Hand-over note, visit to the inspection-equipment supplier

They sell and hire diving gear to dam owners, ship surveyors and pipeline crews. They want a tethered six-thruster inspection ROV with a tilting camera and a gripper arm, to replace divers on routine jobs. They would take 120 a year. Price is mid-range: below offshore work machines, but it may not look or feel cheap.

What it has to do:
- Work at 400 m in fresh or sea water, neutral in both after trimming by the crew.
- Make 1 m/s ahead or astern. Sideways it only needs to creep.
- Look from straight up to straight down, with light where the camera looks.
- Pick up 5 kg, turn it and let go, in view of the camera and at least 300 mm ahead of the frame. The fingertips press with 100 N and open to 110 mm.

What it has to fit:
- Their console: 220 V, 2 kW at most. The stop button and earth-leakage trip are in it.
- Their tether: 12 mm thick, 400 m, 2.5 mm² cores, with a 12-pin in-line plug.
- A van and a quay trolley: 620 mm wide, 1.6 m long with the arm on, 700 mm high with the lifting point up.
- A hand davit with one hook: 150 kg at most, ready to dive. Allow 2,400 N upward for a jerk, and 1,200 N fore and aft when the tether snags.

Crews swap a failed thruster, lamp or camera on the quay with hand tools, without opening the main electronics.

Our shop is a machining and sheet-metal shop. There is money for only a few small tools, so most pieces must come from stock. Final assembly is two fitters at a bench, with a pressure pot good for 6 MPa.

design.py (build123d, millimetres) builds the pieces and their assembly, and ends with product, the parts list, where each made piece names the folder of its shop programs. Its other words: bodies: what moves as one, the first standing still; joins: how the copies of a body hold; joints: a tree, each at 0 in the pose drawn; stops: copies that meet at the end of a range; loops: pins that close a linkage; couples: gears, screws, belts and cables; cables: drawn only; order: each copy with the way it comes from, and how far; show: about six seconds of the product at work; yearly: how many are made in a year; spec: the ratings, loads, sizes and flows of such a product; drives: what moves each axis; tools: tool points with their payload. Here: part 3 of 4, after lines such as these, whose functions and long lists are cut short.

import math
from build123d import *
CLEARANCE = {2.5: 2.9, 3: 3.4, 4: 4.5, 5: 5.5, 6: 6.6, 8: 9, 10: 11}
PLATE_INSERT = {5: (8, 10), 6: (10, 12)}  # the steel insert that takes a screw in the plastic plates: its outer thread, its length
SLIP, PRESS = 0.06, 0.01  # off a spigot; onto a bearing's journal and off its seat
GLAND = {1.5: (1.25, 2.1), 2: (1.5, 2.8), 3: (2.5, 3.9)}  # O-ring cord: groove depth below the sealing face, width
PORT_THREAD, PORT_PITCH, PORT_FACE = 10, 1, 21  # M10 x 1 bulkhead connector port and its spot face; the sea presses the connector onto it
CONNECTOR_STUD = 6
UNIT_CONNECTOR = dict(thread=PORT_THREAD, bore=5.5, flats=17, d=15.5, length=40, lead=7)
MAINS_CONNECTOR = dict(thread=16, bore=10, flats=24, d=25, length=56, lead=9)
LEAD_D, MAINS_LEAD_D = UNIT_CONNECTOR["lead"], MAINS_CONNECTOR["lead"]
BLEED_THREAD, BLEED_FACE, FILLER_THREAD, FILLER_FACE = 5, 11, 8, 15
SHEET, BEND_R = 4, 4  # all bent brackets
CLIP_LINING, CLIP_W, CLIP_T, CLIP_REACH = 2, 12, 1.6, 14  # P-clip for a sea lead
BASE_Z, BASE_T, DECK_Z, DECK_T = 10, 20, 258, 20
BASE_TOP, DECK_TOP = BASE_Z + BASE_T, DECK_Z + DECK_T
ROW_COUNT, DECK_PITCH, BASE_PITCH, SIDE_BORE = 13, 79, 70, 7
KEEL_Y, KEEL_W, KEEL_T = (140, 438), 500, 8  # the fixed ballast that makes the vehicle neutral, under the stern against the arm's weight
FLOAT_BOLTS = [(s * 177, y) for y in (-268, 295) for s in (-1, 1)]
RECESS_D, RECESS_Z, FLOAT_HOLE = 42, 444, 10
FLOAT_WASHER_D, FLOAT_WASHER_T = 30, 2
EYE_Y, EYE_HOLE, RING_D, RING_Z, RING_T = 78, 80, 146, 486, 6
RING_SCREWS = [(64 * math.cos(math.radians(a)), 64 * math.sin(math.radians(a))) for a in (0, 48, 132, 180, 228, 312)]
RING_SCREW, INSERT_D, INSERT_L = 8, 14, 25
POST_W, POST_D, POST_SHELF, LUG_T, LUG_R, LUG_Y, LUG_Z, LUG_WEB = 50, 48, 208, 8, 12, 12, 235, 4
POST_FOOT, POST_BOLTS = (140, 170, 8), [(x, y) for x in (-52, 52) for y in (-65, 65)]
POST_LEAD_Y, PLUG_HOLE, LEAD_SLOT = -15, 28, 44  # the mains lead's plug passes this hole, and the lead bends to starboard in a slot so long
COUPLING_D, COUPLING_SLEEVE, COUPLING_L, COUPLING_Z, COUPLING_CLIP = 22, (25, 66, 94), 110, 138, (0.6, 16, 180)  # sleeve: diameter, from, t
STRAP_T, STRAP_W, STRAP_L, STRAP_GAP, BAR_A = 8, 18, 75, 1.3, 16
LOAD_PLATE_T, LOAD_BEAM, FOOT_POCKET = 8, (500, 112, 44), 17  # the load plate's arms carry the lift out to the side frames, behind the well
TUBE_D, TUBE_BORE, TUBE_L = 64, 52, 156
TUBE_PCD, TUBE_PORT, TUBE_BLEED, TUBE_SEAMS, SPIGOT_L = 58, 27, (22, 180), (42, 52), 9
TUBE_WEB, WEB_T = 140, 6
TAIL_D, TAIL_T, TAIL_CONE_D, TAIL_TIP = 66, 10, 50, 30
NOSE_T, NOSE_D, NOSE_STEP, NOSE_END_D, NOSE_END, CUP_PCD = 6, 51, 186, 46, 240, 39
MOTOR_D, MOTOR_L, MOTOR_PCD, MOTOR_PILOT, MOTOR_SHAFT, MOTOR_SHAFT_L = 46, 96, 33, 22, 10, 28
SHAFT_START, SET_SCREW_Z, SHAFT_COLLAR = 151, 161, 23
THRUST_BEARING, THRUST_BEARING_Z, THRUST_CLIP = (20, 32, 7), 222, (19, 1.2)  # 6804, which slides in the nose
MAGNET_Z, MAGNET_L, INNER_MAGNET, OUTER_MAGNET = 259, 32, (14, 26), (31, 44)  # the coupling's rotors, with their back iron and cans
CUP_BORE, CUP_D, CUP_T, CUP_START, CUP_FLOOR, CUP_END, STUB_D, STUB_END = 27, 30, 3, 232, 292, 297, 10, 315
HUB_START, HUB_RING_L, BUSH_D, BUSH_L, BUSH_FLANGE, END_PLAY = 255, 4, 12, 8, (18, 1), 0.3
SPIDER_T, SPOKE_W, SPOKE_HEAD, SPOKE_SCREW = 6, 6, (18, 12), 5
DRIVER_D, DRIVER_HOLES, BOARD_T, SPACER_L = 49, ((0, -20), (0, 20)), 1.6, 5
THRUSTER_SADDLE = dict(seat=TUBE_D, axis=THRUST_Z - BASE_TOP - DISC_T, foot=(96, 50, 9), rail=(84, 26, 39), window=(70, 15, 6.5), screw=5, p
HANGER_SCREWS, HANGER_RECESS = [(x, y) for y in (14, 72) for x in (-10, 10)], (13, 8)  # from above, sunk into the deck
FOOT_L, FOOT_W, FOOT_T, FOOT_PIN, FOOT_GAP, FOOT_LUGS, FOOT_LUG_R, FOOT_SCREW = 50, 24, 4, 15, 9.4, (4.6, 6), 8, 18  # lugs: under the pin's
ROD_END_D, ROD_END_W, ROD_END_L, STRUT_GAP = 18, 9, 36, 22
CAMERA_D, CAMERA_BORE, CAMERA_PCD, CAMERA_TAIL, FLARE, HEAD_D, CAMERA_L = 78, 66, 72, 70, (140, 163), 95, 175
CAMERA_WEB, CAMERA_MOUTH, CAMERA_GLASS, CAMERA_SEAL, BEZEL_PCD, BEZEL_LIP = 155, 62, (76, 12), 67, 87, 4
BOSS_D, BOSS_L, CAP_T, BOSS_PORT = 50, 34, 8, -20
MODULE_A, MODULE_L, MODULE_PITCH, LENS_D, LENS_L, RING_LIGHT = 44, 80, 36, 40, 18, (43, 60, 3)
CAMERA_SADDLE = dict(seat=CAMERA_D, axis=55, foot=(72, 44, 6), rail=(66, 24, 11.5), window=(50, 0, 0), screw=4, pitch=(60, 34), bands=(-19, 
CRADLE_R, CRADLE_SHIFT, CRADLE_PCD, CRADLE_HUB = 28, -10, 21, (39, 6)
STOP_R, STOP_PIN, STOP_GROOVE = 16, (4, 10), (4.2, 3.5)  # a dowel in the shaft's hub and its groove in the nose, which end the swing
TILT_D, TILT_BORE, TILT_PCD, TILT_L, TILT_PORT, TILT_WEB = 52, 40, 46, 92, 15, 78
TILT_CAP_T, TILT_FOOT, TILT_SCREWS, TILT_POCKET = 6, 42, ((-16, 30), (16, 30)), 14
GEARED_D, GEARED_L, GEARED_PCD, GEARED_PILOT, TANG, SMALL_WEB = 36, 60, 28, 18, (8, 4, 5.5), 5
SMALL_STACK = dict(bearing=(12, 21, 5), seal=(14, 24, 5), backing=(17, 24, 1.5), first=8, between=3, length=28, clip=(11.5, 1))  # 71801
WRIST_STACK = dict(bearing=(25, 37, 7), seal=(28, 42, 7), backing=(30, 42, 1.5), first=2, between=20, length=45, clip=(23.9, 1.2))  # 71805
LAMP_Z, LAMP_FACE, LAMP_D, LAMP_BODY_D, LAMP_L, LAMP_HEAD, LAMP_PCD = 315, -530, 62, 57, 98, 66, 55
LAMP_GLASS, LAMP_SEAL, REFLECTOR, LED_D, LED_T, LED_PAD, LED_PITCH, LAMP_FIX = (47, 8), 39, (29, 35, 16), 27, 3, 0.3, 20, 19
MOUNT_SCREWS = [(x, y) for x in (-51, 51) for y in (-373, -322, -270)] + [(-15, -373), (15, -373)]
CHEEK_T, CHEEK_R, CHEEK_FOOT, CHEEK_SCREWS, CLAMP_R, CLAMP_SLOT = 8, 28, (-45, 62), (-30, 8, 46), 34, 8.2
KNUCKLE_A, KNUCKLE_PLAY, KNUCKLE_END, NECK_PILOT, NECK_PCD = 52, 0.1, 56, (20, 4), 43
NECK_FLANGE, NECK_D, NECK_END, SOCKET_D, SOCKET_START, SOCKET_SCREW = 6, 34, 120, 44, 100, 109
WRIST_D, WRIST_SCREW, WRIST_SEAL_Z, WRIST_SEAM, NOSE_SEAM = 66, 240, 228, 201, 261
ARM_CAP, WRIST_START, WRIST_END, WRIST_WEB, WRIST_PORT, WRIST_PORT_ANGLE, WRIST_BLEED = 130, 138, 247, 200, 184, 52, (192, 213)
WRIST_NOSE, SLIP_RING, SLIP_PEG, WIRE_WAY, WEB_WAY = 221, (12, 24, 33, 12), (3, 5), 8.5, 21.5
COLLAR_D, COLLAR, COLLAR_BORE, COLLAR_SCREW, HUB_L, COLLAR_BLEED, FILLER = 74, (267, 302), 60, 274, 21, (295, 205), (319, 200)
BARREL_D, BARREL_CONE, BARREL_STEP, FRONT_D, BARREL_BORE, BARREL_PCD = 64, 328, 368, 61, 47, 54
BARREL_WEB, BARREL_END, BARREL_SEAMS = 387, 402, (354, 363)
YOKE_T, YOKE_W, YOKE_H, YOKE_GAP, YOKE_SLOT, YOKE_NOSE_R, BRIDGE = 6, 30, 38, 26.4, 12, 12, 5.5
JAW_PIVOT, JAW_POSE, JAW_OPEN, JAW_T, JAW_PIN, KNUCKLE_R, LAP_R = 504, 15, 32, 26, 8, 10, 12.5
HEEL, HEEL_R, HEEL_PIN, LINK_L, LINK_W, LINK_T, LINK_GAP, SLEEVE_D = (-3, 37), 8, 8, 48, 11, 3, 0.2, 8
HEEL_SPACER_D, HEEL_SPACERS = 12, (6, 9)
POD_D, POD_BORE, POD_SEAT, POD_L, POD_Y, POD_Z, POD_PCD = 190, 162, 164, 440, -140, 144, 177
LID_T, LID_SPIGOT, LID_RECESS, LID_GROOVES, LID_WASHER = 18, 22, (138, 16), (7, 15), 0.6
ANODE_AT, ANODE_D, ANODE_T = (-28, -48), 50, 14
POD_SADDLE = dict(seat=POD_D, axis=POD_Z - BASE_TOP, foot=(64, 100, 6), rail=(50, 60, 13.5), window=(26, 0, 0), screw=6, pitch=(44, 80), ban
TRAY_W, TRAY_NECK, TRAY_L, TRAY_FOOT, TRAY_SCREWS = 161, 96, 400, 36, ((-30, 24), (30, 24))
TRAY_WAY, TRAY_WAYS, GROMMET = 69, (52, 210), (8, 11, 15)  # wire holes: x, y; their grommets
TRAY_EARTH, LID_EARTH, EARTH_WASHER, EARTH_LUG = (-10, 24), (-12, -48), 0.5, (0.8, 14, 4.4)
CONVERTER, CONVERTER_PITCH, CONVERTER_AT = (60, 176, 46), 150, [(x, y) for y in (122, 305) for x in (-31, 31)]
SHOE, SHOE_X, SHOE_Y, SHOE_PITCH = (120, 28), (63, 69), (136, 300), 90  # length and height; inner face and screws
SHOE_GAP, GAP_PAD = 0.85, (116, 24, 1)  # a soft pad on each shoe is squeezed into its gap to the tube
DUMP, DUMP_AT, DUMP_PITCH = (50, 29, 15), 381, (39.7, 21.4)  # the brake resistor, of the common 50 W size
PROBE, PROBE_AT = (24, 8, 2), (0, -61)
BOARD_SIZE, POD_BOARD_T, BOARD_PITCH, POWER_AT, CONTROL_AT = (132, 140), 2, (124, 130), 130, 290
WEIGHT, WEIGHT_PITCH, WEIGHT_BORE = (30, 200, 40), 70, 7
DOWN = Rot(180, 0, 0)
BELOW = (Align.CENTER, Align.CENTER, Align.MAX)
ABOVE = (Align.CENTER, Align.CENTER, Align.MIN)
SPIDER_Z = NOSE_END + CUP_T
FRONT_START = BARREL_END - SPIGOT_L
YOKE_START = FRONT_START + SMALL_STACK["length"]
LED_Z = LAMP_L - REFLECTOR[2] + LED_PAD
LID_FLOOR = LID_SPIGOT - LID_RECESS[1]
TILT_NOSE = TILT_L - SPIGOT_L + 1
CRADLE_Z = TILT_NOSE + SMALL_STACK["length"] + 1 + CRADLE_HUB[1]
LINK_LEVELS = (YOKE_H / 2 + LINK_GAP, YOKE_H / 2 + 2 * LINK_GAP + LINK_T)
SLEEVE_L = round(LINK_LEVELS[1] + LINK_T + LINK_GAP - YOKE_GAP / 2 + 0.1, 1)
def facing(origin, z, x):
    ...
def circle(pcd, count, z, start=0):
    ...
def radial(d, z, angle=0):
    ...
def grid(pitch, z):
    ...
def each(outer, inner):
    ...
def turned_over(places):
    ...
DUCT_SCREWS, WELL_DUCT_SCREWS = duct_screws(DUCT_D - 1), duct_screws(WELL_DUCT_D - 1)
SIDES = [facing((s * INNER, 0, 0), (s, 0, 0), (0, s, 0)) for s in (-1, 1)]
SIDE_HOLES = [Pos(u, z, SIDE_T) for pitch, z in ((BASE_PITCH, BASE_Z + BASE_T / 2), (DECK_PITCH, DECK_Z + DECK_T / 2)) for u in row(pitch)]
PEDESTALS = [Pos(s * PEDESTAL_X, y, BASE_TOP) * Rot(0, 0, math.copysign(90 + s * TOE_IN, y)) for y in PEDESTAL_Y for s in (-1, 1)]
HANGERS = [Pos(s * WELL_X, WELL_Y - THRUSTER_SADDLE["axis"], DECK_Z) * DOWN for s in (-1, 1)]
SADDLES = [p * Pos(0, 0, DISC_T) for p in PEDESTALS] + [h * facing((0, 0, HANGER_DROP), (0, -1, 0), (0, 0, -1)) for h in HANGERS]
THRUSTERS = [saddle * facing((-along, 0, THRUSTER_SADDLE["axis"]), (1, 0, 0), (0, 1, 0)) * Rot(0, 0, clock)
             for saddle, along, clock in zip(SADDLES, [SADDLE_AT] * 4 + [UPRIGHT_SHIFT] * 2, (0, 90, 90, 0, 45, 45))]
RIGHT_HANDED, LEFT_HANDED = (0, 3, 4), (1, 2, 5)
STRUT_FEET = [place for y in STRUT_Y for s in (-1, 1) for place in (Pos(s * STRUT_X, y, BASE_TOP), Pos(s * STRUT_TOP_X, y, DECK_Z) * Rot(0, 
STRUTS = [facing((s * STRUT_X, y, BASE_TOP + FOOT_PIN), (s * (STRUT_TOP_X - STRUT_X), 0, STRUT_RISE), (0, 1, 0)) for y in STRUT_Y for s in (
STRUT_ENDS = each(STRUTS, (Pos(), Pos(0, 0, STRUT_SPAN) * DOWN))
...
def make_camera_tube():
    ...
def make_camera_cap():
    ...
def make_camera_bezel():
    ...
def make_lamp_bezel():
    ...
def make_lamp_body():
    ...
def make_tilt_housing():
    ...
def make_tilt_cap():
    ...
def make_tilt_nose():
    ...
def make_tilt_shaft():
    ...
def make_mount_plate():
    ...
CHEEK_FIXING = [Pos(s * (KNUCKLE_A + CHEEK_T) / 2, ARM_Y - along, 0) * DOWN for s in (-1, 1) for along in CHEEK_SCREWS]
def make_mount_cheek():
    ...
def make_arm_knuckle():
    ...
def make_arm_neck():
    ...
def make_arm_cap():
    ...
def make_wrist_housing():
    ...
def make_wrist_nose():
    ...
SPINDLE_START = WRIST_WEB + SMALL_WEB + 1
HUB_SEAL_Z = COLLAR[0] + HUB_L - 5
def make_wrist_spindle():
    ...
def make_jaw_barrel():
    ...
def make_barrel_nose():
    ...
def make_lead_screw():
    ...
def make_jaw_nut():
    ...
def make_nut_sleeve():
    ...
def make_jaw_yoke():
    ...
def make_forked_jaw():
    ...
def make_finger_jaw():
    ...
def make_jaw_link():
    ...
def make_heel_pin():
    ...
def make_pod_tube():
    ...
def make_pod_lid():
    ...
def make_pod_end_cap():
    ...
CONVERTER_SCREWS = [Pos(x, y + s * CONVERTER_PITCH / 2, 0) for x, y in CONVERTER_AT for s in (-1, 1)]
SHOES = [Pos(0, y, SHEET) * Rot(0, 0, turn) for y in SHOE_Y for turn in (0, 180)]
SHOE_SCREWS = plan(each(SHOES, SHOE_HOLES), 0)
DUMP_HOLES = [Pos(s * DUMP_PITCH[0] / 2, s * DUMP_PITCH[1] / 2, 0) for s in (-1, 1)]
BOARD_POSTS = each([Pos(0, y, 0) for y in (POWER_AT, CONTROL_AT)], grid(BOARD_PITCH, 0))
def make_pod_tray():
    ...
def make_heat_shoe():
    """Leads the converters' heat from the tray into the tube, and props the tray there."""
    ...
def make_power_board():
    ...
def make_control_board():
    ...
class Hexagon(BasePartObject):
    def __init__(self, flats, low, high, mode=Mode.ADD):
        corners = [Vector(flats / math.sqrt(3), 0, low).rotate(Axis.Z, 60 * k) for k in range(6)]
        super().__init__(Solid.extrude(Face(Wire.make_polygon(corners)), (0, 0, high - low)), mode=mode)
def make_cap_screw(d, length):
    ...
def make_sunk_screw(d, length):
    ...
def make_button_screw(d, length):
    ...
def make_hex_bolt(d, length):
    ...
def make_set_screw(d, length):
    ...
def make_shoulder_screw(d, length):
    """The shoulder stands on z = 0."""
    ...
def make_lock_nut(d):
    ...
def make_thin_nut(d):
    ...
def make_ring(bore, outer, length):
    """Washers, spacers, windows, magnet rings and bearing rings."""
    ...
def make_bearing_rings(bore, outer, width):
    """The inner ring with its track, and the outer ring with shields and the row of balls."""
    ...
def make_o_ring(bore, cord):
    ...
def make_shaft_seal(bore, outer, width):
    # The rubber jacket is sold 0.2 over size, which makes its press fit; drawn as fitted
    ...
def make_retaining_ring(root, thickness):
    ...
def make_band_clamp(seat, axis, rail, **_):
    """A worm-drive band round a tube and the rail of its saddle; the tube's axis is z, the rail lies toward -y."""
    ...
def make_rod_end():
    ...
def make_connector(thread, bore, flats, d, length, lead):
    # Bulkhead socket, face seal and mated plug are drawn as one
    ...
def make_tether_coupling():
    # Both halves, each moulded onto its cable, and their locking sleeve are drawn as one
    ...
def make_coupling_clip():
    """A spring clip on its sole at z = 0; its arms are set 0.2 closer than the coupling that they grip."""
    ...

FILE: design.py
def make_plug(thread, flats, d, height):
    """Vent plugs, bleed screws and the depth gauge: a stud, a hexagon and a round body."""
    with BuildPart() as plug:
        revolve(half_section((0, -CONNECTOR_STUD), (thread, -CONNECTOR_STUD, 0.5), (thread, 0), (d, 0), (d, height, 0.8), (0, height)), Axis.Z)
        Hexagon(flats, 0, 4)
    return plug.part


def gearmotor(d, length, pcd, screw, pilot, shaft, gearbox):
    """Case of a planetary gearmotor; its flange lies on z = 0 and the motor below."""
    with BuildPart() as case:
        revolve(half_section((0, -length), (d - 8, -length, 1), (d - 8, 8 - length), (d - 2, 8 - length, 0.5), (d - 2, -gearbox), (d, -gearbox, 0.5), (d, 0, 0.5), (pilot - SLIP, 0),
                             (pilot - SLIP, 2, 0.3), (shaft + 0.1, 2), (shaft + 0.1, -12), (0, -12)), Axis.Z)
        with Locations(circle(pcd, 4, 0, 45)):
            PlainHole(screw, 8)
    return case.part


def make_thruster_motor():
    return gearmotor(MOTOR_D, MOTOR_L, MOTOR_PCD, 4, MOTOR_PILOT, MOTOR_SHAFT, 30)


def make_thruster_motor_shaft():
    with BuildPart() as shaft:
        revolve(half_section((0, -11.9), (MOTOR_SHAFT - 0.02, -11.9), (MOTOR_SHAFT - 0.02, MOTOR_SHAFT_L, 0.5), (0, MOTOR_SHAFT_L)), Axis.Z)
        with Locations((MOTOR_SHAFT - 1, 0, 12)):
            Box(MOTOR_SHAFT, MOTOR_SHAFT, MOTOR_SHAFT_L, align=ABOVE, mode=Mode.SUBTRACT)
    return shaft.part


def make_small_motor():
    return gearmotor(GEARED_D, GEARED_L, GEARED_PCD, 3, GEARED_PILOT, TANG[0], 28)


def make_small_motor_shaft():
    with BuildPart() as shaft:
        revolve(half_section((0, -11.9), (TANG[0], -11.9), (TANG[0], SMALL_WEB + 0.5 + TANG[2], 0.4), (0, SMALL_WEB + 0.5 + TANG[2])), Axis.Z)
        with Locations([(0, s * (TANG[1] + TANG[0]) / 2, SMALL_WEB + 0.5) for s in (-1, 1)]):
            Box(TANG[0], TANG[0], TANG[0], align=ABOVE, mode=Mode.SUBTRACT)
    return shaft.part


def make_slip_ring_stator():
    with BuildPart() as stator:
        Cylinder(SLIP_RING[2] / 2, SLIP_RING[3], align=ABOVE)
        Hole(SLIP_RING[1] / 2 + 0.2)
        with Locations(circle(GEARED_PCD, 2, 0)):
            Cylinder(SLIP_PEG[0] / 2, SLIP_PEG[1], align=BELOW)
    return stator.part


def make_bush():
    with BuildPart() as bush:
        revolve(half_section((STUB_D, 0), (BUSH_FLANGE[0], 0), (BUSH_FLANGE[0], BUSH_FLANGE[1]), (BUSH_D + 0.04, BUSH_FLANGE[1]), (BUSH_D + 0.04, BUSH_L, 0.3), (STUB_D, BUSH_L)), Axis.Z)
    return bush.part


def make_camera_module():
    with BuildPart() as module:
        with BuildSketch():
            RectangleRounded(MODULE_A, MODULE_A, 3)
        extrude(amount=-MODULE_L)
        revolve(half_section((0, 0), (LENS_D, 0), (LENS_D, LENS_L, 0.5), (LENS_D - 5, LENS_L), (LENS_D - 8, LENS_L - 3), (24, LENS_L - 3), (22, LENS_L - 6), (0, LENS_L - 4)), Axis.Z)
        with Locations(grid((MODULE_PITCH, MODULE_PITCH), 0)):
            PlainHole(3, 8)
    return module.part


def make_ring_light():
    with BuildPart() as light:
        revolve(half_section((RING_LIGHT[0], 0), (RING_LIGHT[1], 0), (RING_LIGHT[1], RING_LIGHT[2]), (RING_LIGHT[0], RING_LIGHT[2])), Axis.Z)
        with Locations(grid((MODULE_PITCH, MODULE_PITCH), RING_LIGHT[2])):
            PlainHole(CLEARANCE[3], RING_LIGHT[2])
        with Locations([p for k, p in enumerate(circle(51, 16, RING_LIGHT[2])) if k % 4 != 2]):
            Box(4, 4, 1.5, align=ABOVE)
    return light.part


def make_led_module():
    with BuildPart() as led:
        Cylinder(LED_D / 2, LED_T, align=ABOVE)
        Box(13, 17, LED_T + 1, align=ABOVE)
        with Locations(circle(LED_PITCH, 2, LED_T)):
            PlainHole(CLEARANCE[2.5], LED_T)
    return led.part


def make_thermal_pad():
    with BuildPart() as pad:
        Cylinder(LED_D / 2, LED_PAD, align=BELOW)
        PlainHole(PORT_THREAD - PORT_PITCH, LED_PAD)
        with Locations(circle(LED_PITCH, 2, 0)):
            PlainHole(CLEARANCE[2.5], LED_PAD)
    return pad.part


def make_grommet():
    (bore, hole, flange), lip = GROMMET, 1.5
    with BuildPart() as grommet:
        revolve(half_section((bore, -lip), (flange, -lip, 0.6), (flange, 0), (hole, 0), (hole, SHEET), (flange, SHEET), (flange, SHEET + lip, 0.6), (bore, SHEET + lip)), Axis.Z)
    return grommet.part


def make_lead_clip(lead):
    axis = lead / 2 + CLIP_LINING
    with BuildPart() as clip:
        with BuildSketch():
            Circle(CLIP_W / 2)
            Rectangle(CLIP_REACH, CLIP_W, align=(Align.MIN, Align.CENTER))
        extrude(amount=CLIP_T)
        with Locations(Pos(CLIP_REACH, 0, axis) * Rot(90, 0, 0)):
            Cylinder(axis - 0.1, CLIP_W)
            Hole(lead / 2)
        Hole(2.65)
    return clip.part


def make_leak_probe():
    with BuildPart() as probe:
        Box(*PROBE, align=ABOVE)
    return probe.part


def make_earth_lug():
    thickness, length, barrel = EARTH_LUG
    with BuildPart() as lug:
        Cylinder(4, thickness, align=ABOVE)
        Box(length, 4, thickness, align=(Align.MIN, Align.CENTER, Align.MIN))
        with Locations(Pos(length, 0, barrel / 2 + 0.3) * Rot(0, 90, 0)):
            Cylinder(barrel / 2, length / 2, align=BELOW)
        Hole(2.15)
    return lug.part


def make_converter():
    with BuildPart() as converter:
        Box(*CONVERTER, align=ABOVE)
        chamfer(converter.edges().filter_by(Axis.Y).group_by(Axis.Z)[-1], 4)
        with Locations([Pos(0, s * CONVERTER_PITCH / 2, 0) * DOWN for s in (-1, 1)]):
            PlainHole(4, 10)
    return converter.part


def make_insert():
    with BuildPart() as insert:
        Cylinder(INSERT_D / 2, INSERT_L, align=BELOW)
        PlainHole(RING_SCREW, 18)
    return insert.part


def make_plate_insert(screw):
    outer, length = PLATE_INSERT[screw]
    with BuildPart() as insert:
        Cylinder(outer / 2, length, align=BELOW)
        Hole(screw / 2)
    return insert.part


def make_gap_pad():
    length, height, thickness = GAP_PAD
    with BuildPart() as pad:
        with BuildSketch(Plane.XZ):
            with Locations((0, -SHEET / 2)):
                Circle(POD_BORE / 2 - SHOE_GAP + thickness)
                Circle(POD_BORE / 2 - SHOE_GAP, mode=Mode.SUBTRACT)
            with Locations((SHOE_X[0], SHOE[1] / 2)):
                Rectangle(SHOE[1], height, align=(Align.MIN, Align.CENTER), mode=Mode.INTERSECT)
        extrude(amount=length / 2, both=True)
    return pad.part


def make_brake_resistor():
    length, width, height = DUMP
    with BuildPart() as resistor:
        Box(length, width, 2, align=ABOVE)
        Box(length, height, height, align=ABOVE)
        with Locations((0, 0, height / 2)):
            Cylinder(1.5, length + 20, rotation=(0, 90, 0))
        with Locations(DUMP_HOLES):
            Hole(1.6)
    return resistor.part


# ---------------------------------------------------------------- where the small parts sit
def at(z):
    return Pos(0, 0, z)


def sunk(places, depth):
    return [place * at(-depth) for place in places]


def band_places(saddles, bands, axis, **_):
    return each(saddles, [facing((x, 0, axis), (1, 0, 0), (0, 1, 0)) for x in bands])


def cartridge_places(place, stack, start):
    first, second, backing = stations(stack, start)
    return [place * at(first), place * at(second)], place * at(backing + stack["backing"][2]), place * at(first), place * at(backing)


SIDE_SCREWS = sunk(each(SIDES, SIDE_HOLES), SIDE_BORE)
STRUT_PINS = [foot * facing((0, -FOOT_GAP / 2 - FOOT_LUGS[0], FOOT_PIN), (0, -1, 0), (1, 0, 0)) for foot in STRUT_FEET]
THRUSTER_SADDLE_SCREWS = each(SADDLES, grid(THRUSTER_SADDLE["pitch"], THRUSTER_SADDLE["foot"][2]))
DRIVER_Z = SPIGOT_L - 0.5 + SPACER_L
CRADLE_PLATE = CRADLE * facing((-CRADLE_X, -CRADLE_SHIFT, CRADLE_R + SHEET), (0, 0, -1), (0, 1, 0))
SMALL_MOTORS = [TILT * at(TILT_WEB), ARM * at(WRIST_WEB), ARM * at(BARREL_WEB)]  # tilt, wrist, jaws
TILT_SET, JAW_SET, WRIST_SET = cartridge_places(TILT, SMALL_STACK, TILT_NOSE), cartridge_places(ARM, SMALL_STACK, FRONT_START), cartridge_places(ARM, WRIST_STACK, WRIST_NOSE)
ARM_BOLTS = [ARM * radial(KNUCKLE_A + 2 * CHEEK_T, z, 180) for z in (0, CLAMP_R)]  # pivot, clamp
ARM_NUTS = [ARM * radial(KNUCKLE_A + 2 * CHEEK_T, z) for z in (0, CLAMP_R)]
LINKS = each(LINK_PAIRS, [at(LINK_LEVELS[0]), at(-LINK_LEVELS[1]) * DOWN])
SLEEVES = [side * NUT_PLACE * at(YOKE_GAP / 2 - 0.1) for side in JAW_SIDES]
HEEL_SPACER_PLACES = [[pair * Pos(LINK_L, 0, 0) * side * at(JAW_T / 2 + 0.1) for pair in LINK_PAIRS] for side in (Pos(), DOWN)]  # short, long
COUPLING_AT = POST * Pos(0, POST_LEAD_Y, COUPLING_Z)
UNIT_PORTS = each(THRUSTERS, [TUBE_PORT_AT]) + each(LAMPS, [DOWN]) + [CAMERA * BOSS_PORT_AT, TILT * TILT_PORT_AT, ARM * WRIST_PORT_AT]
*POD_PORTS, GAUGE_PORT, TETHER_PORT = each([POD], [*LID_PORTS_AT, MAINS_PORT_AT])
POWERED = 8  # thrusters and lamps take four-pin power connectors, the other units eight-pin signal connectors
LID_SCREWS = each(LIDS, turned_over(circle(POD_PCD, 8, -LID_T, 22.5)))
EARTH_STUDS = [POD * Pos(*LID_EARTH, LID_FLOOR), TRAY * Pos(*TRAY_EARTH, SHEET)]

INSERTS = {screw: [place for plate in (BASE_INSERTS, BASE_EDGE_INSERTS, DECK_INSERTS, DECK_EDGE_INSERTS) for place in plate[screw]] for screw in PLATE_INSERT}
POST_NUTS = [POST * Pos(x, y, -DECK_T - LOAD_PLATE_T) * DOWN for x, y in POST_BOLTS]
TRAY_FIXING = [TRAY * on_upright(x, z) for x, z in TRAY_SCREWS]
SPACER_PLACES = each([TRAY_TOP], BOARD_POSTS)

if __name__ == "__main__":
    side_frame, strut, strut_foot, rod_end, thin_nut = make_side_frame(), make_strut(), make_strut_foot(), make_rod_end(), make_thin_nut(6)
    strap, insert, disc, hanger, thruster_saddle = make_eye_strap(), make_insert(), make_pedestal_disc(), make_thruster_hanger(), make_thruster_saddle()
    tube, tail, nose, shaft, cup, spider, duct = make_thruster_tube(), make_tail_cap(), make_thruster_nose(), make_drive_shaft(), make_barrier_cup(), make_duct_spider(), make_duct()
    right, left, hub_ring, bush, driver, well_duct = make_right_propeller(), make_left_propeller(), make_hub_ring(), make_bush(), make_thruster_driver(), make_well_duct()
    motor, motor_shaft, small_motor, small_shaft = make_thruster_motor(), make_thruster_motor_shaft(), make_small_motor(), make_small_motor_shaft()
    inner_magnet, outer_magnet = make_ring(*INNER_MAGNET, MAGNET_L), make_outer_magnet_ring()
    (shaft_inner, shaft_outer), (small_inner, small_outer), (wrist_inner, wrist_outer) = (make_bearing_rings(*b) for b in (THRUST_BEARING, SMALL_STACK["bearing"], WRIST_STACK["bearing"]))
    small_seal, small_clip, connector, set_screw = make_shaft_seal(*SMALL_STACK["seal"]), make_retaining_ring(*SMALL_STACK["clip"]), make_connector(**UNIT_CONNECTOR), make_set_screw(5, 6)
    lamp, lamp_bezel, lamp_glass, led, lamp_bracket = make_lamp_body(), make_lamp_bezel(), make_ring(0, *LAMP_GLASS), make_led_module(), make_lamp_bracket()
    cheek, link, heel_pin, weight, pod_saddle, converter = make_mount_cheek(), make_jaw_link(), make_heel_pin(), make_trim_weight(), make_pod_saddle(), make_converter()
    thruster_band, camera_band, pod_band = (make_band_clamp(**s) for s in (THRUSTER_SADDLE, CAMERA_SADDLE, POD_SADDLE))
    pad, grommet, sleeve, shoe, lead_clip = make_thermal_pad(), make_grommet(), make_nut_sleeve(), make_heat_shoe(), make_lead_clip(LEAD_D)
    gap_pad, earth_lug, earth_washer, lid_washer = make_gap_pad(), make_earth_lug(), make_ring(4.3, 8, EARTH_WASHER), make_ring(5.3, 10, LID_WASHER)
    insert_5, insert_6, short_spacer, long_spacer = make_plate_insert(5), make_plate_insert(6), *(make_ring(HEEL_PIN + 0.2, HEEL_SPACER_D, length) for length in HEEL_SPACERS)
    shaft_clip, small_backing, washer_6, jam_nut = make_retaining_ring(*THRUST_CLIP), make_ring(*SMALL_STACK["backing"]), make_ring(6.4, 12, 1.6), make_thin_nut(8)
    spacer, float_washer, propeller_washer = make_ring(3.2, 6, SPACER_L), make_ring(8.4, FLOAT_WASHER_D, FLOAT_WASHER_T), make_ring(5.3, 15, 1.2)
    washer_8, washer_10, wave_washer, nut_8 = make_ring(8.4, 16, 1.6), make_ring(10.5, 20, 2), make_ring(10.5, 20, 0.5), make_lock_nut(8)
    eye_pivot, bleed = make_shoulder_screw(10, 10), make_plug(BLEED_THREAD, 9, 8, 9)
    tube_ring, cup_ring, tilt_ring = make_o_ring(groove_root(TUBE_BORE, 2), 2), make_o_ring(groove_root(THRUST_BEARING[1], 1.5), 1.5), make_o_ring(groove_root(TILT_BORE, 2), 2)
    lamp_ring, lid_ring, anode = make_o_ring(LAMP_SEAL, 2), make_o_ring(groove_root(POD_SEAT, 3), 3), make_ring(6.6, ANODE_D, ANODE_T)
    cap = {size: make_cap_screw(*size) for size in ((2.5, 8), (2.5, 16), (3, 5), (3, 10), (3, 12), (3, 14), (3, 16), (3, 20), (3, 25), (3, 35), (4, 10), (4, 12), (4, 16), (5, 10), (5, 12), (5, 14), (5, 16),
                                                    (5, 20), (5, 35), (6, 14), (6, 20), (6, 25), (6, 45), (8, 20), (8, 200))}
    flush = {size: make_sunk_screw(*size) for size in ((3, 10), (3, 14), (4, 12), (5, 20), (6, 20))}
    button = {size: make_button_screw(*size) for size in ((4, 6), (4, 8), (4, 10), (5, 12), (5, 20))}
    bolt = {size: make_hex_bolt(*size) for size in ((8, 50), (8, 85), (10, 85))}
    assembly = Compound(children=[
        at(BASE_Z) * make_base_plate(),  # Base plate-1
        at(DECK_Z) * make_deck(),  # Deck-1
        *[place * insert_5 for place in INSERTS[5]],  # M5 insert
        *[place * insert_6 for place in INSERTS[6]],  # M6 insert
        at(DECK_TOP) * make_float(),  # Float-1
        *[place * side_frame for place in SIDES],  # Side frame
        *[place * cap[6, 25] for place in SIDE_SCREWS],  # Side screw
        *[Pos(x, y, RECESS_Z) * float_washer for x, y in FLOAT_BOLTS],  # Float washer
        *[Pos(x, y, RECESS_Z + FLOAT_WASHER_T) * cap[8, 200] for x, y in FLOAT_BOLTS],  # Float bolt
        *[Pos(x, y, DECK_Z) * DOWN * washer_8 for x, y in FLOAT_BOLTS],  # Deck washer
        *[Pos(x, y, DECK_Z - 1.6) * DOWN * nut_8 for x, y in FLOAT_BOLTS],  # Float nut
        *[place * weight for place in WEIGHTS],  # Trim weight
        *[place * cap[6, 45] for place in sunk(each(WEIGHTS, WEIGHT_HOLES), WEIGHT_BORE)],  # Weight screw
        at(BASE_Z - KEEL_T) * make_keel_plate(),  # Keel plate-1
        *[place * flush[6, 20] for place in KEEL_FIXING],  # Keel screw
        *[place * strut_foot for place in STRUT_FEET],  # Strut foot
        *[place * cap[5, 16] for place in FOOT_SCREWS],  # Foot screw
        *[place * at(STRUT_GAP) * strut for place in STRUTS],  # Strut
        *[place * rod_end for place in STRUT_ENDS],  # Rod end
        *[place * at(STRUT_GAP) * DOWN * thin_nut for place in STRUT_ENDS],  # Strut nut
        *[place * cap[6, 20] for place in STRUT_PINS],  # Strut pin
        POST * make_lifting_post(),  # Lifting post-1
        POST * make_post_foot(),  # Post foot-1
        POST * at(-DECK_T - LOAD_PLATE_T) * make_load_plate(),  # Load plate-1
        *[POST * Pos(x, y, POST_FOOT[2]) * bolt[8, 50] for x, y in POST_BOLTS],  # Post bolt
        *[place * washer_8 for place in POST_NUTS],  # Post washer
        *[place * at(1.6) * nut_8 for place in POST_NUTS],  # Post nut
        COUPLING_SEAT * make_coupling_clip(),  # Coupling clip-1
        COUPLING_SEAT * at(COUPLING_CLIP[0]) * button[4, 8],  # Coupling clip screw-1
        COUPLING_AT * make_tether_coupling(),  # Tether coupling-1
        Pos(0, EYE_Y, RING_Z) * make_eye_ring(),  # Eye ring-1
        *[Pos(x, EYE_Y + y, RING_Z) * insert for x, y in RING_SCREWS],  # Float insert
        *[Pos(x, EYE_Y + y, RING_Z + RING_T) * cap[RING_SCREW, 20] for x, y in RING_SCREWS],  # Ring screw
        *[place * at(STRAP_GAP) * strap for place in BAIL],  # Eye strap
        BAIL[0] * Pos(STRAP_L, 0, STRAP_GAP) * DOWN * make_eye_bar(),  # Eye bar-1
        *[place * Pos(STRAP_L, 0, STRAP_GAP + STRAP_T) * cap[6, 20] for place in BAIL],  # Bar screw
        *[place * at(STRAP_GAP + STRAP_T + 0.05) * wave_washer for place in BAIL],  # Wave washer
        *[place * eye_pivot for place in BAIL],  # Eye pivot
        *[place * at(-LUG_T) * DOWN * jam_nut for place in BAIL],  # Eye pivot nut
        *[place * disc for place in PEDESTALS],  # Pedestal disc
        *[place * cap[5, 20] for place in DISC_SCREWS],  # Disc screw
        *[place * hanger for place in HANGERS],  # Thruster hanger
        *[place * washer_6 for place in sunk(HANGER_FIXING, HANGER_RECESS[1])],  # Hanger washer
        *[place * at(1.6) * cap[6, 25] for place in sunk(HANGER_FIXING, HANGER_RECESS[1])],  # Hanger screw
        *[place * thruster_saddle for place in SADDLES],  # Thruster saddle
        *[place * cap[5, 16] for place in THRUSTER_SADDLE_SCREWS[:16]],  # Saddle screw
        *[place * cap[5, 20] for place in THRUSTER_SADDLE_SCREWS[16:]],  # Saddle bolt
        *[place * thruster_band for place in band_places(SADDLES, **THRUSTER_SADDLE)],  # Thruster band
        *[place * tube for place in THRUSTERS],  # Thruster tube
        *[place * at(TUBE_WEB) * motor for place in THRUSTERS],  # Thruster motor
        *[place * at(TUBE_WEB) * motor_shaft for place in THRUSTERS],  # Thruster motor shaft
        *[place * cap[4, 12] for place in each(THRUSTERS, circle(MOTOR_PCD, 4, TUBE_WEB + WEB_T, 45))],  # Motor screw
        *[place * shaft for place in THRUSTERS],  # Drive shaft
        *[place * radial(MOTOR_SHAFT - 2 + 12, SET_SCREW_Z) * set_screw for place in THRUSTERS],  # Set screw
        *[place * nose for place in THRUSTERS],  # Thruster nose
        *[place * at(TUBE_L - SPIGOT_L / 2) * tube_ring for place in THRUSTERS],  # Nose O-ring
        *[place * cap[3, 12] for place in each(THRUSTERS, circle(TUBE_PCD, 4, TUBE_L + NOSE_T, 45))],  # Nose screw
        *[place * at(THRUST_BEARING_Z) * shaft_inner for place in THRUSTERS],  # Shaft bearing inner
        *[place * at(THRUST_BEARING_Z) * shaft_outer for place in THRUSTERS],  # Shaft bearing outer
        *[place * at(THRUST_BEARING_Z + THRUST_BEARING[2]) * DOWN * shaft_clip for place in THRUSTERS],  # Shaft retaining ring
        *[place * at(MAGNET_Z) * inner_magnet for place in THRUSTERS],  # Inner magnet ring
        *[place * cup for place in THRUSTERS],  # Barrier cup
        *[place * at(CUP_SEAL_Z) * cup_ring for place in THRUSTERS],  # Cup O-ring
        *[place * at(SPIDER_Z) * spider for place in THRUSTERS],  # Duct spider
        *[place * cap[3, 16] for place in each(THRUSTERS, circle(CUP_PCD, 4, SPIDER_Z + SPIDER_T))],  # Spider screw
        *[place * duct for place in THRUSTERS[:4]],  # Duct
        *[place * flush[3, 14] for place in each(THRUSTERS[:4], DUCT_SCREWS)],  # Duct screw
        *[place * well_duct for place in THRUSTERS[4:]],  # Well duct
        *[place * flush[3, 10] for place in each(THRUSTERS[4:], WELL_DUCT_SCREWS)],  # Well duct screw
        *[THRUSTERS[k] * right for k in RIGHT_HANDED],  # Right propeller
        *[THRUSTERS[k] * left for k in LEFT_HANDED],  # Left propeller
        *[place * at(MAGNET_Z) * outer_magnet for place in THRUSTERS],  # Outer magnet ring
        *[place * at(HUB_START) * hub_ring for place in THRUSTERS],  # Hub ring
        *[place * bush for place in each(THRUSTERS, [at(CUP_END + END_PLAY), at(STUB_END - END_PLAY) * DOWN])],  # Hub bush
        *[place * at(STUB_END) * propeller_washer for place in THRUSTERS],  # Propeller washer
        *[place * at(STUB_END + 1.2) * cap[5, 10] for place in THRUSTERS],  # Propeller screw
        *[place * tail for place in THRUSTERS],  # Tail cap
        *[place * at(SPIGOT_L / 2) * tube_ring for place in THRUSTERS],  # Tail O-ring
        *[place * cap[3, 16] for place in each(THRUSTERS, turned_over(circle(TUBE_PCD, 4, -TAIL_T, 45)))],  # Tail screw
        *[place * Pos(x, y, DRIVER_Z - SPACER_L) * spacer for place in THRUSTERS for x, y in DRIVER_HOLES],  # Driver spacer
        *[place * at(DRIVER_Z) * driver for place in THRUSTERS],  # Thruster driver
        *[place * Pos(x, y, DRIVER_Z + BOARD_T) * cap[3, 12] for place in THRUSTERS for x, y in DRIVER_HOLES],  # Driver screw
        *[place * connector for place in UNIT_PORTS[:POWERED]],  # Unit connector
        *[place * connector for place in POD_PORTS[:POWERED]],  # Pod connector
        *[place * connector for place in UNIT_PORTS[POWERED:] + POD_PORTS[POWERED:]],  # Signal connector
        TETHER_PORT * make_connector(**MAINS_CONNECTOR),  # Tether connector-1
        *[place * lead_clip for place in CLIPS],  # Lead clip
        TETHER_CLIP * make_lead_clip(MAINS_LEAD_D),  # Tether clip-1
        *[place * at(CLIP_T) * button[5, 12] for place in (*CLIPS, TETHER_CLIP)],  # Clip screw
        *[place * lamp for place in LAMPS],  # Lamp body
        *[place * at(LED_Z) * pad for place in LAMPS],  # Thermal pad
        *[place * at(LED_Z) * led for place in LAMPS],  # LED module
        *[place * cap[2.5, 8] for place in each(LAMPS, circle(LED_PITCH, 2, LED_Z + LED_T))],  # LED screw
        *[place * at(LAMP_L - GLAND[2][0] + 1) * lamp_ring for place in LAMPS],  # Lamp O-ring
        *[place * at(LAMP_L) * lamp_glass for place in LAMPS],  # Lamp window
        *[place * at(LAMP_L) * lamp_bezel for place in LAMPS],  # Lamp bezel
        *[place * cap[2.5, 16] for place in each(LAMPS, circle(LAMP_PCD, 6, LAMP_L + LAMP_GLASS[1] + BEZEL_LIP - 2.5, 30))],  # Lamp bezel screw
        *[place * lamp_bracket for place in LAMP_BRACKETS],  # Lamp bracket
        *[place * cap[5, 12] for place in each(LAMPS, turned_over(circle(2 * LAMP_FIX, 2, -SHEET)))],  # Lamp screw
        *[place * cap[6, 20] for place in LAMP_FIXING],  # Lamp bracket screw
        TILT_BRACKET * make_tilt_bracket(),  # Tilt bracket-1
        *[place * cap[6, 20] for place in TILT_FIXING],  # Tilt bracket screw
        TILT * make_tilt_housing(),  # Tilt housing-1
        TILT * make_tilt_cap(),  # Tilt cap-1
        TILT * make_tilt_nose(),  # Tilt nose-1
        *[TILT * at(z) * tilt_ring for z in (SPIGOT_L / 2, TILT_L - SPIGOT_L / 2 + 1)],  # Tilt O-ring
        *[TILT * place * cap[3, 16] for place in turned_over(circle(TILT_PCD, 4, -TILT_CAP_T - SHEET, 45))],  # Tilt cap screw
        *[TILT * place * cap[3, 25] for place in circle(TILT_PCD, 4, TILT_NOSE + SMALL_STACK["length"], 45)],  # Tilt nose screw
        SMALL_MOTORS[0] * small_motor,  # Tilt motor-1
        TILT_OUTPUT * at(TILT_WEB) * small_shaft,  # Tilt motor shaft-1
        *[place * flush[3, 10] for place in each(SMALL_MOTORS, circle(GEARED_PCD, 4, SMALL_WEB, 45))],  # Gearbox screw
        TILT_OUTPUT * make_tilt_shaft(),  # Tilt shaft-1
        TILT_OUTPUT * Pos(STOP_R, 0, CRADLE_Z - STOP_PIN[1]) * make_ring(0, *STOP_PIN),  # Stop pin-1
        *[place * small_inner for place in TILT_SET[0] + JAW_SET[0]],  # Small bearing inner
        *[place * small_outer for place in TILT_SET[0] + JAW_SET[0]],  # Small bearing outer
        *[place * small_backing for place in (TILT_SET[3], JAW_SET[3])],  # Small backing ring
        *[place * small_seal for place in (TILT_SET[1], JAW_SET[1])],  # Small shaft seal
        *[place * small_clip for place in (TILT_SET[2], JAW_SET[2])],  # Small retaining ring
        CRADLE_PLATE * make_camera_cradle(),  # Camera cradle-1
        *[TILT_OUTPUT * place * button[4, 10] for place in circle(CRADLE_PCD, 4, CRADLE_Z + SHEET, 45)],  # Cradle screw
        CAMERA_SEAT * make_camera_saddle(),  # Camera saddle-1
        *[CAMERA_SEAT * place * cap[4, 10] for place in grid(CAMERA_SADDLE["pitch"], CAMERA_SADDLE["foot"][2])],  # Camera saddle screw
        *[place * camera_band for place in band_places([CAMERA_SEAT], **CAMERA_SADDLE)],  # Camera band
        CAMERA * make_camera_tube(),  # Camera tube-1
        CAMERA * at(CAMERA_WEB) * make_camera_module(),  # Camera module-1
        CAMERA * at(CAMERA_WEB + SMALL_WEB) * make_ring_light(),  # Ring light-1
        *[CAMERA * place * cap[3, 14] for place in grid((MODULE_PITCH, MODULE_PITCH), CAMERA_WEB + SMALL_WEB + RING_LIGHT[2])],  # Module screw
        CAMERA * at(CAMERA_L - GLAND[2][0] + 1) * make_o_ring(CAMERA_SEAL, 2),  # Window O-ring-1
        CAMERA * at(CAMERA_L) * make_ring(0, *CAMERA_GLASS),  # Camera window-1
        CAMERA * at(CAMERA_L) * make_camera_bezel(),  # Camera bezel-1
        *[CAMERA * place * cap[3, 20] for place in circle(BEZEL_PCD, 8, CAMERA_L + CAMERA_GLASS[1] + BEZEL_LIP - 2, 22.5)],  # Camera bezel screw
        CAMERA * make_camera_cap(),  # Camera cap-1
        CAMERA * at(SPIGOT_L / 2) * make_o_ring(groove_root(CAMERA_BORE, 2), 2),  # Camera O-ring-1
        *[CAMERA * place * cap[3, 14] for place in turned_over(circle(CAMERA_PCD, 6, -CAP_T, 30))],  # Camera cap screw
        at(BASE_TOP) * make_mount_plate(),  # Mount plate-1
        *[place * cap[6, 20] for place in MOUNT_FIXING],  # Mount screw
        *[place * cheek for place in CHEEKS],  # Mount cheek
        *[at(BASE_TOP) * place * flush[5, 20] for place in CHEEK_FIXING],  # Cheek screw
        *[place * washer_10 for place in (ARM_BOLTS[0], ARM_NUTS[0])],  # Pivot washer
        ARM_BOLTS[0] * at(2) * bolt[10, 85],  # Pivot bolt-1
        ARM_NUTS[0] * at(2) * make_lock_nut(10),  # Pivot nut-1
        *[place * washer_8 for place in (ARM_BOLTS[1], ARM_NUTS[1])],  # Clamp washer
        ARM_BOLTS[1] * at(1.6) * bolt[8, 85],  # Clamp bolt-1
        ARM_NUTS[1] * at(1.6) * nut_8,  # Clamp nut-1
        ARM * make_arm_knuckle(),  # Arm knuckle-1
        ARM * make_arm_neck(),  # Arm neck-1
        *[ARM * place * cap[4, 16] for place in circle(NECK_PCD, 6, KNUCKLE_END + NECK_FLANGE, 30)],  # Neck screw
        ARM * make_arm_cap(),  # Arm cap-1
        *[ARM * place * button[5, 12] for place in SOCKET_SCREWS],  # Socket screw
        *[ARM * place * cap[3, 16] for place in turned_over(circle(TUBE_PCD, 6, ARM_CAP, 30))],  # Arm cap screw
        ARM * make_wrist_housing(),  # Wrist housing-1
        *[ARM * at(z) * tube_ring for z in (WRIST_START + SPIGOT_L / 2, WRIST_SEAL_Z)],  # Wrist O-ring
        *[place * bleed for place in each([ARM], [WRIST_BLEED_AT, COLLAR_BLEED_AT]) + each(THRUSTERS, [TUBE_BLEED_AT])],  # Bleed screw
        ARM * FILLER_AT * make_plug(FILLER_THREAD, 12, 11, 5),  # Filler plug-1
        SMALL_MOTORS[1] * small_motor,  # Wrist motor-1
        SMALL_MOTORS[1] * small_shaft,  # Wrist motor shaft-1
        ARM * at(SPINDLE_START) * make_slip_ring_stator(),  # Slip ring stator-1
        ARM * at(SPINDLE_START) * make_ring(*SLIP_RING[:2], SLIP_RING[3]),  # Slip ring rotor-1
        ARM * make_wrist_nose(),  # Wrist nose-1
        *[ARM * place * flush[4, 12] for place in WRIST_SCREWS],  # Wrist nose screw
        *[place * wrist_inner for place in WRIST_SET[0]],  # Wrist bearing inner
        *[place * wrist_outer for place in WRIST_SET[0]],  # Wrist bearing outer
        WRIST_SET[3] * make_ring(*WRIST_STACK["backing"]),  # Wrist backing ring-1
        WRIST_SET[1] * make_shaft_seal(*WRIST_STACK["seal"]),  # Wrist shaft seal-1
        WRIST_SET[2] * make_retaining_ring(*WRIST_STACK["clip"]),  # Wrist retaining ring-1
        ARM * make_wrist_spindle(),  # Wrist spindle-1
        ARM * at(HUB_SEAL_Z) * make_o_ring(groove_root(COLLAR_BORE, 2), 2),  # Collar O-ring-1
        ARM * make_jaw_barrel(),  # Jaw barrel-1
        *[ARM * place * cap[5, 14] for place in COLLAR_SCREWS],  # Collar screw
        SMALL_MOTORS[2] * small_motor,  # Jaw motor-1
        SMALL_MOTORS[2] * small_shaft,  # Jaw motor shaft-1
        ARM * make_barrel_nose(),  # Barrel nose-1
        ARM * at(BARREL_END - SPIGOT_L / 2) * make_o_ring(groove_root(BARREL_BORE, 2), 2),  # Barrel O-ring-1
        ARM * make_lead_screw(),  # Lead screw-1
        ARM * make_jaw_yoke(),  # Jaw yoke-1
        *[ARM * place * cap[3, 35] for place in circle(BARREL_PCD, 6, YOKE_START + YOKE_T)],  # Yoke screw
        JAW_PLANE * NUT_PLACE * make_jaw_nut(),  # Jaw nut-1
        *[place * sleeve for place in SLEEVES],  # Nut sleeve
        *[place * at(SLEEVE_L) * button[5, 20] for place in SLEEVES],  # Sleeve screw
        JAW_SIDES[0] * Rot(0, 0, JAW_POSE) * make_forked_jaw(),  # Forked jaw-1
        JAW_SIDES[1] * Rot(0, 0, JAW_POSE) * make_finger_jaw(),  # Finger jaw-1
        JAW_PLANE * at(YOKE_H / 2) * washer_8,  # Jaw pin washer-1
        JAW_PLANE * at(-YOKE_H / 2) * make_shoulder_screw(JAW_PIN, 40),  # Jaw pin-1
        JAW_SIDES[1] * at(YOKE_H / 2) * washer_6,  # Jaw nut washer-1
        JAW_SIDES[1] * at(YOKE_H / 2 + 1.6) * make_lock_nut(6),  # Jaw pin nut-1
        *[place * link for place in LINKS],  # Jaw link
        *[pair * Pos(LINK_L, 0, -LINK_LEVELS[1]) * heel_pin for pair in LINK_PAIRS],  # Heel pin
        *[place * short_spacer for place in HEEL_SPACER_PLACES[0]],  # Short heel spacer
        *[place * long_spacer for place in HEEL_SPACER_PLACES[1]],  # Long heel spacer
        *[place * Pos(LINK_L, 0, LINK_T) * button[4, 10] for place in LINKS],  # Link screw
        *[place * pod_saddle for place in POD_SADDLES],  # Pod saddle
        *[place * cap[6, 20] for place in POD_SADDLE_SCREWS],  # Pod saddle screw
        *[place * pod_band for place in band_places(POD_SADDLES, **POD_SADDLE)],  # Pod band
        POD * make_pod_tube(),  # Pod tube-1
        LIDS[0] * make_pod_lid(),  # Pod lid-1
        LIDS[1] * make_pod_end_cap(),  # Pod end cap-1
        *[place * at(z) * lid_ring for place in LIDS for z in LID_GROOVES],  # Lid O-ring
        *[place * lid_washer for place in LID_SCREWS],  # Lid lock washer

        *[place * at(LID_WASHER) * cap[5, 35] for place in LID_SCREWS],  # Lid screw
        GAUGE_PORT * make_plug(PORT_THREAD, 19, 18, 32),  # Depth gauge-1
        LIDS[1] * VENT_PORT_AT * make_plug(PORT_THREAD, 17, 14, 14),  # Vent plug-1
        *[place * ANODE_SEAT * anode for place in LIDS],  # Anode
        *[place * ANODE_SEAT * at(ANODE_T) * cap[6, 25] for place in LIDS],  # Anode screw
        TRAY * make_pod_tray(),  # Pod tray-1
        *[place * cap[6, 14] for place in TRAY_FIXING],  # Tray screw
        *[TRAY * Pos(x, y, SHEET) * converter for x, y in CONVERTER_AT],  # Converter
        *[TRAY * place * flush[4, 12] for place in turned_over(CONVERTER_SCREWS)],  # Converter screw
        *[TRAY * place * shoe for place in SHOES],  # Heat shoe
        *[TRAY * place * gap_pad for place in SHOES],  # Gap pad
        *[TRAY * place * flush[4, 12] for place in turned_over(SHOE_SCREWS)],  # Shoe screw
        POD * Pos(*PROBE_AT, LID_FLOOR) * make_leak_probe(),  # Leak probe-1
        *[TRAY * Pos(s * TRAY_WAY, y, 0) * grommet for s in (-1, 1) for y in TRAY_WAYS],  # Grommet
        *[place * earth_washer for place in EARTH_STUDS],  # Earth lock washer
        *[place * at(EARTH_WASHER) * earth_lug for place in EARTH_STUDS],  # Earth lug
        *[place * at(EARTH_WASHER + EARTH_LUG[0]) * button[4, 6] for place in EARTH_STUDS],  # Earth screw
        TRAY_TOP * Pos(0, DUMP_AT) * make_brake_resistor(),  # Brake resistor-1
        *[TRAY_TOP * Pos(0, DUMP_AT, 2) * place * cap[3, 5] for place in DUMP_HOLES],  # Resistor screw
        *[place * spacer for place in SPACER_PLACES],  # Board spacer
        TRAY_TOP * Pos(0, POWER_AT, SPACER_L) * make_power_board(),  # Power board-1
        TRAY_TOP * Pos(0, CONTROL_AT, SPACER_L) * make_control_board(),  # Control board-1
        *[place * at(SPACER_L + POD_BOARD_T) * cap[3, 10] for place in SPACER_PLACES],  # Board screw
    ])


# ---------------------------------------------------------------- the product's record
def names(piece, *numbers):
    return [f"{piece}-{n}" for n in numbers]


def batch(piece, count, k=0):
    """The k-th set of count copies."""
    return names(piece, *range(k * count + 1, (k + 1) * count + 1))


def point(place):
    return [round(v, 3) for v in place.position]


def way(place, local=(0, 0, 1)):
    return [round(v, 6) for v in (place * Pos(local)).position - place.position]


def put(copies, place=Pos(), local=(0, 0, 1), travel=60):
    return {"put": [copies] if isinstance(copies, str) else copies, "from": way(place, local), "travel": travel}


def first(copy):
    return {"put": [copy]}


def opened(*copies):
    """Rings and bands that are spread or unbuckled to go on."""
    return [{"put": [copy], "in_place": "opened"} for copy in copies]


def driven(piece, places, start=0, travel=40):
    """Steps for copies that each come down their own axis; those that share a direction go together."""
    ways = {}
    for n, place in enumerate(places, start + 1):
        ways.setdefault(tuple(way(place)), []).append(f"{piece}-{n}")
    return [{"put": copies, "from": list(direction), "travel": travel} for direction, copies in ways.items()]


def inserts(*plate, before=()):
    """Steps that set a plate's inserts; those of the plates 'before' it have the lower numbers."""
    return [step for screw in PLATE_INSERT for step in driven(f"M{screw} insert", [p for group in plate for p in group[screw]], sum(len(group[screw]) for group in before), 20)]


def unit(name, steps, place=Pos(), local=(0, 0, 1), travel=100):
    return [{"group": name, "steps": steps}, put("@" + name, place, local, travel)]


BACK = (0, 0, -1)
PROPELLERS = [f"Right propeller-{RIGHT_HANDED.index(k) + 1}" if k in RIGHT_HANDED else f"Left propeller-{LEFT_HANDED.index(k) + 1}" for k in range(6)]
STATIONS = ("starboard bow", "port bow", "starboard stern", "port stern", "starboard upright", "port upright")


# Every housing gets its connector while it is open, and the cores are plugged in before it is shut; their slack is drawn taut
def thruster_steps(k):
    t, duct, one = THRUSTERS[k], "Duct" if k < 4 else "Well duct", lambda piece: f"{piece}-{k + 1}"
    return [first(one("Thruster tube")), put([one("Thruster motor"), one("Thruster motor shaft")], t, BACK, 180), put(batch("Motor screw", 4, k), t),
            *unit(f"rotor {k + 1}", [first(one("Drive shaft")), put([one("Shaft bearing inner"), one("Shaft bearing outer")], t, travel=80), *opened(one("Shaft retaining ring")),
                                     put(one("Inner magnet ring"), t)], t), put(one("Set screw"), t, (1, 0, 0), 30),
            *unit(f"nose {k + 1}", [first(one("Thruster nose")), *opened(one("Nose O-ring"))], t, travel=140), put(batch("Nose screw", 4, k), t),
            *unit(f"cup {k + 1}", [first(one("Barrier cup")), *opened(one("Cup O-ring"))], t, travel=80),
            put(one("Duct spider"), t, travel=90), put(batch("Spider screw", 4, k), t),
            *unit(f"propeller {k + 1}", [first(PROPELLERS[k]), put(f"Hub bush-{2 * k + 1}", t, BACK), put(f"Hub bush-{2 * k + 2}", t), put(one("Outer magnet ring"), t, BACK), put(one("Hub ring"), t, BACK)], t),
            put(one("Propeller washer"), t), put(one("Propeller screw"), t), put(f"{duct}-{k % 4 + 1}", t, travel=110), *driven(f"{duct} screw", each([t], DUCT_SCREWS), 8 * (k % 4)),
            put(one("Unit connector"), UNIT_PORTS[k]), put(f"Bleed screw-{k + 3}", t * TUBE_BLEED_AT),
            *unit(f"tail {k + 1}", [first(one("Tail cap")), *opened(one("Tail O-ring")), put(batch("Driver spacer", 2, k), t), put(one("Thruster driver"), t), put(batch("Driver screw", 2, k), t)], t, BACK),
            put(batch("Tail screw", 4, k), t, BACK)]


def lamp_steps(k):
    t, one = LAMPS[k], lambda piece: f"{piece}-{k + 1}"
    return [first(one("Lamp body")), put(f"Unit connector-{7 + k}", t, BACK), put(one("Thermal pad"), t), put(one("LED module"), t), put(batch("LED screw", 2, k), t), put(one("Lamp O-ring"), t), put(one("Lamp window"), t), put(one("Lamp bezel"), t),
            put(batch("Lamp bezel screw", 6, k), t), put(one("Lamp bracket"), t, BACK), put(batch("Lamp screw", 2, k), t, BACK)]


def cartridge_steps(place, nose, o_ring, size, k, shaft):
    """The shaft is pressed into the front bearing while a sleeve backs its inner ring through the empty rear seat; the rear bearing then goes on by both rings."""
    pair = lambda n: [f"{size} bearing inner-{2 * k + n}", f"{size} bearing outer-{2 * k + n}"]
    return [first(nose), *opened(o_ring), put(pair(2), place), put(f"{size} backing ring-{k + 1}", place), put(f"{size} shaft seal-{k + 1}", place),
            put(shaft, place, travel=100), put(pair(1), place, BACK), *opened(f"{size} retaining ring-{k + 1}")]


CAMERA_STEPS = [first("Camera tube-1"), put("Camera module-1", CAMERA, BACK, 200), put("Ring light-1", CAMERA), put(batch("Module screw", 4), CAMERA), put("Window O-ring-1", CAMERA),
                put("Camera window-1", CAMERA), put("Camera bezel-1", CAMERA), put(batch("Camera bezel screw", 8), CAMERA),
                *unit("camera back", [first("Camera cap-1"), put("Signal connector-1", UNIT_PORTS[8]), *opened("Camera O-ring-1")], CAMERA, BACK), put(batch("Camera cap screw", 6), CAMERA, BACK)]
# The stop pin is pressed into the bare shaft, with the hub on the anvil, so that no bearing takes the force
TILT_STEPS = [first("Tilt housing-1"), put(["Tilt motor-1", "Tilt motor shaft-1"], TILT, BACK, 120), put(batch("Gearbox screw", 4), TILT),
              {"group": "pinned tilt shaft", "steps": [first("Tilt shaft-1"), put("Stop pin-1", TILT)]},
              *unit("tilt output", cartridge_steps(TILT, "Tilt nose-1", "Tilt O-ring-2", "Small", 0, "@pinned tilt shaft"), TILT), put(batch("Tilt nose screw", 4), TILT),
              put("Signal connector-2", UNIT_PORTS[9]), *unit("tilt back", [first("Tilt cap-1"), *opened("Tilt O-ring-1")], TILT, BACK), put("Tilt bracket-1", TILT, BACK),
              put(batch("Tilt cap screw", 4), TILT, BACK), put("Camera cradle-1", TILT, travel=120), put(batch("Cradle screw", 4), TILT),
              put("Camera saddle-1", CRADLE), put(batch("Camera saddle screw", 4), CRADLE), *unit("camera", CAMERA_STEPS, CRADLE), *opened(*batch("Camera band", 2))]
GRIPPER_STEPS = [first("Jaw barrel-1"), put(["Jaw motor-1", "Jaw motor shaft-1"], ARM, BACK, 160), put(batch("Gearbox screw", 4, 2), ARM),
                 *unit("screw drive", cartridge_steps(ARM, "Barrel nose-1", "Barrel O-ring-1", "Small", 1, "Lead screw-1"), ARM),
                 *unit("yoke", [first("Jaw yoke-1"), put("Jaw nut-1", ARM, (1, 0, 0))], ARM), put(batch("Yoke screw", 6), ARM, travel=45),
                 put("Forked jaw-1", JAW_PLANE, (1, 0, 0)), put("Finger jaw-1", JAW_PLANE, (0, -1, 0), 80),
                 put("Jaw pin washer-1", JAW_PLANE), put("Jaw pin-1", JAW_PLANE), put("Jaw nut washer-1", JAW_PLANE, BACK), put("Jaw pin nut-1", JAW_PLANE, BACK),
                 put(batch("Heel pin", 2), JAW_PLANE), *driven("Short heel spacer", HEEL_SPACER_PLACES[0]), *driven("Long heel spacer", HEEL_SPACER_PLACES[1]),
                 *driven("Nut sleeve", SLEEVES), *[put(f"Jaw link-{n}", LINKS[n - 1]) for n in (1, 3, 2, 4)],
                 *driven("Link screw", LINKS), *driven("Sleeve screw", SLEEVES), put("Bleed screw-2", ARM * COLLAR_BLEED_AT), put("Filler plug-1", ARM * FILLER_AT)]
ARM_STEPS = [first("Wrist housing-1"), put(["Wrist motor-1", "Wrist motor shaft-1"], ARM, BACK), put(batch("Gearbox screw", 4, 1), ARM),
             *unit("wrist output", [*cartridge_steps(ARM, "Wrist nose-1", "Wrist O-ring-2", "Wrist", 0, "Wrist spindle-1"), put(["Slip ring stator-1", "Slip ring rotor-1"], ARM, BACK)], ARM),
             *driven("Wrist nose screw", each([ARM], WRIST_SCREWS)),
             *opened("Collar O-ring-1"), put("Signal connector-3", UNIT_PORTS[10]), put("Bleed screw-1", ARM * WRIST_BLEED_AT),
             *unit("arm back", [first("Arm cap-1"), *opened("Wrist O-ring-1")], ARM, BACK), put(batch("Arm cap screw", 6), ARM, BACK),
             *unit("gripper", GRIPPER_STEPS, ARM), *driven("Collar screw", each([ARM], COLLAR_SCREWS))]
MOUNT_STEPS = [*unit("mount", [first("Mount plate-1"), put(batch("Mount cheek", 2)), put(batch("Cheek screw", 6), DOWN)]), put(batch("Mount screw", len(MOUNT_SCREWS))),
               *unit("knuckle", [first("Arm knuckle-1"), put("Arm neck-1", ARM), put(batch("Neck screw", 6), ARM)]),
               *driven("Pivot washer", [ARM_BOLTS[0], ARM_NUTS[0]]), *driven("Clamp washer", [ARM_BOLTS[1], ARM_NUTS[1]]),
               put(["Pivot bolt-1", "Clamp bolt-1"], ARM_BOLTS[0], travel=110), put(["Pivot nut-1", "Clamp nut-1"], ARM_NUTS[0])]
# The lid carries every connector and the tray, so all is wired and tested in the open; the tube then slides over it. The pod is opened on the bench.
LID_STEPS = [first("Pod lid-1"), *opened(*batch("Lid O-ring", 2)), put([*batch("Pod connector", POWERED), *batch("Signal connector", 3, 1), "Tether connector-1", "Depth gauge-1"], POD, BACK),
             put("Leak probe-1", POD), *[put(f"Earth {part}-1", POD, travel=12) for part in ("lock washer", "lug", "screw")],
             put("Pod tray-1", POD), put(batch("Tray screw", 2), POD, travel=20), *[put(f"Earth {part}-2", TRAY, travel=12) for part in ("lock washer", "lug", "screw")],
             *opened(*batch("Grommet", 4)), put(batch("Converter", 4), TRAY, travel=80), put(batch("Converter screw", 8), TRAY_TOP),
             put(batch("Heat shoe", 4), TRAY), put(batch("Shoe screw", 8), TRAY_TOP), *driven("Gap pad", [TRAY * place * Rot(0, 90, 0) for place in SHOES]),
             put("Brake resistor-1", TRAY_TOP), put(batch("Resistor screw", 2), TRAY_TOP),
             put(batch("Board spacer", 8), TRAY_TOP), put(["Power board-1", "Control board-1"], TRAY_TOP), put(batch("Board screw", 8), TRAY_TOP)]
POD_STEPS = [first("Pod tube-1"), *unit("lid", LID_STEPS, POD, BACK, 420), *unit("end cap", [first("Pod end cap-1"), *opened(*batch("Lid O-ring", 2, 1)), put("Vent plug-1", POD)], POD),
             *driven("Lid lock washer", LID_SCREWS), *driven("Lid screw", LID_SCREWS), *[step for piece in ("Anode", "Anode screw") for step in driven(piece, each(LIDS, [ANODE_SEAT]))]]
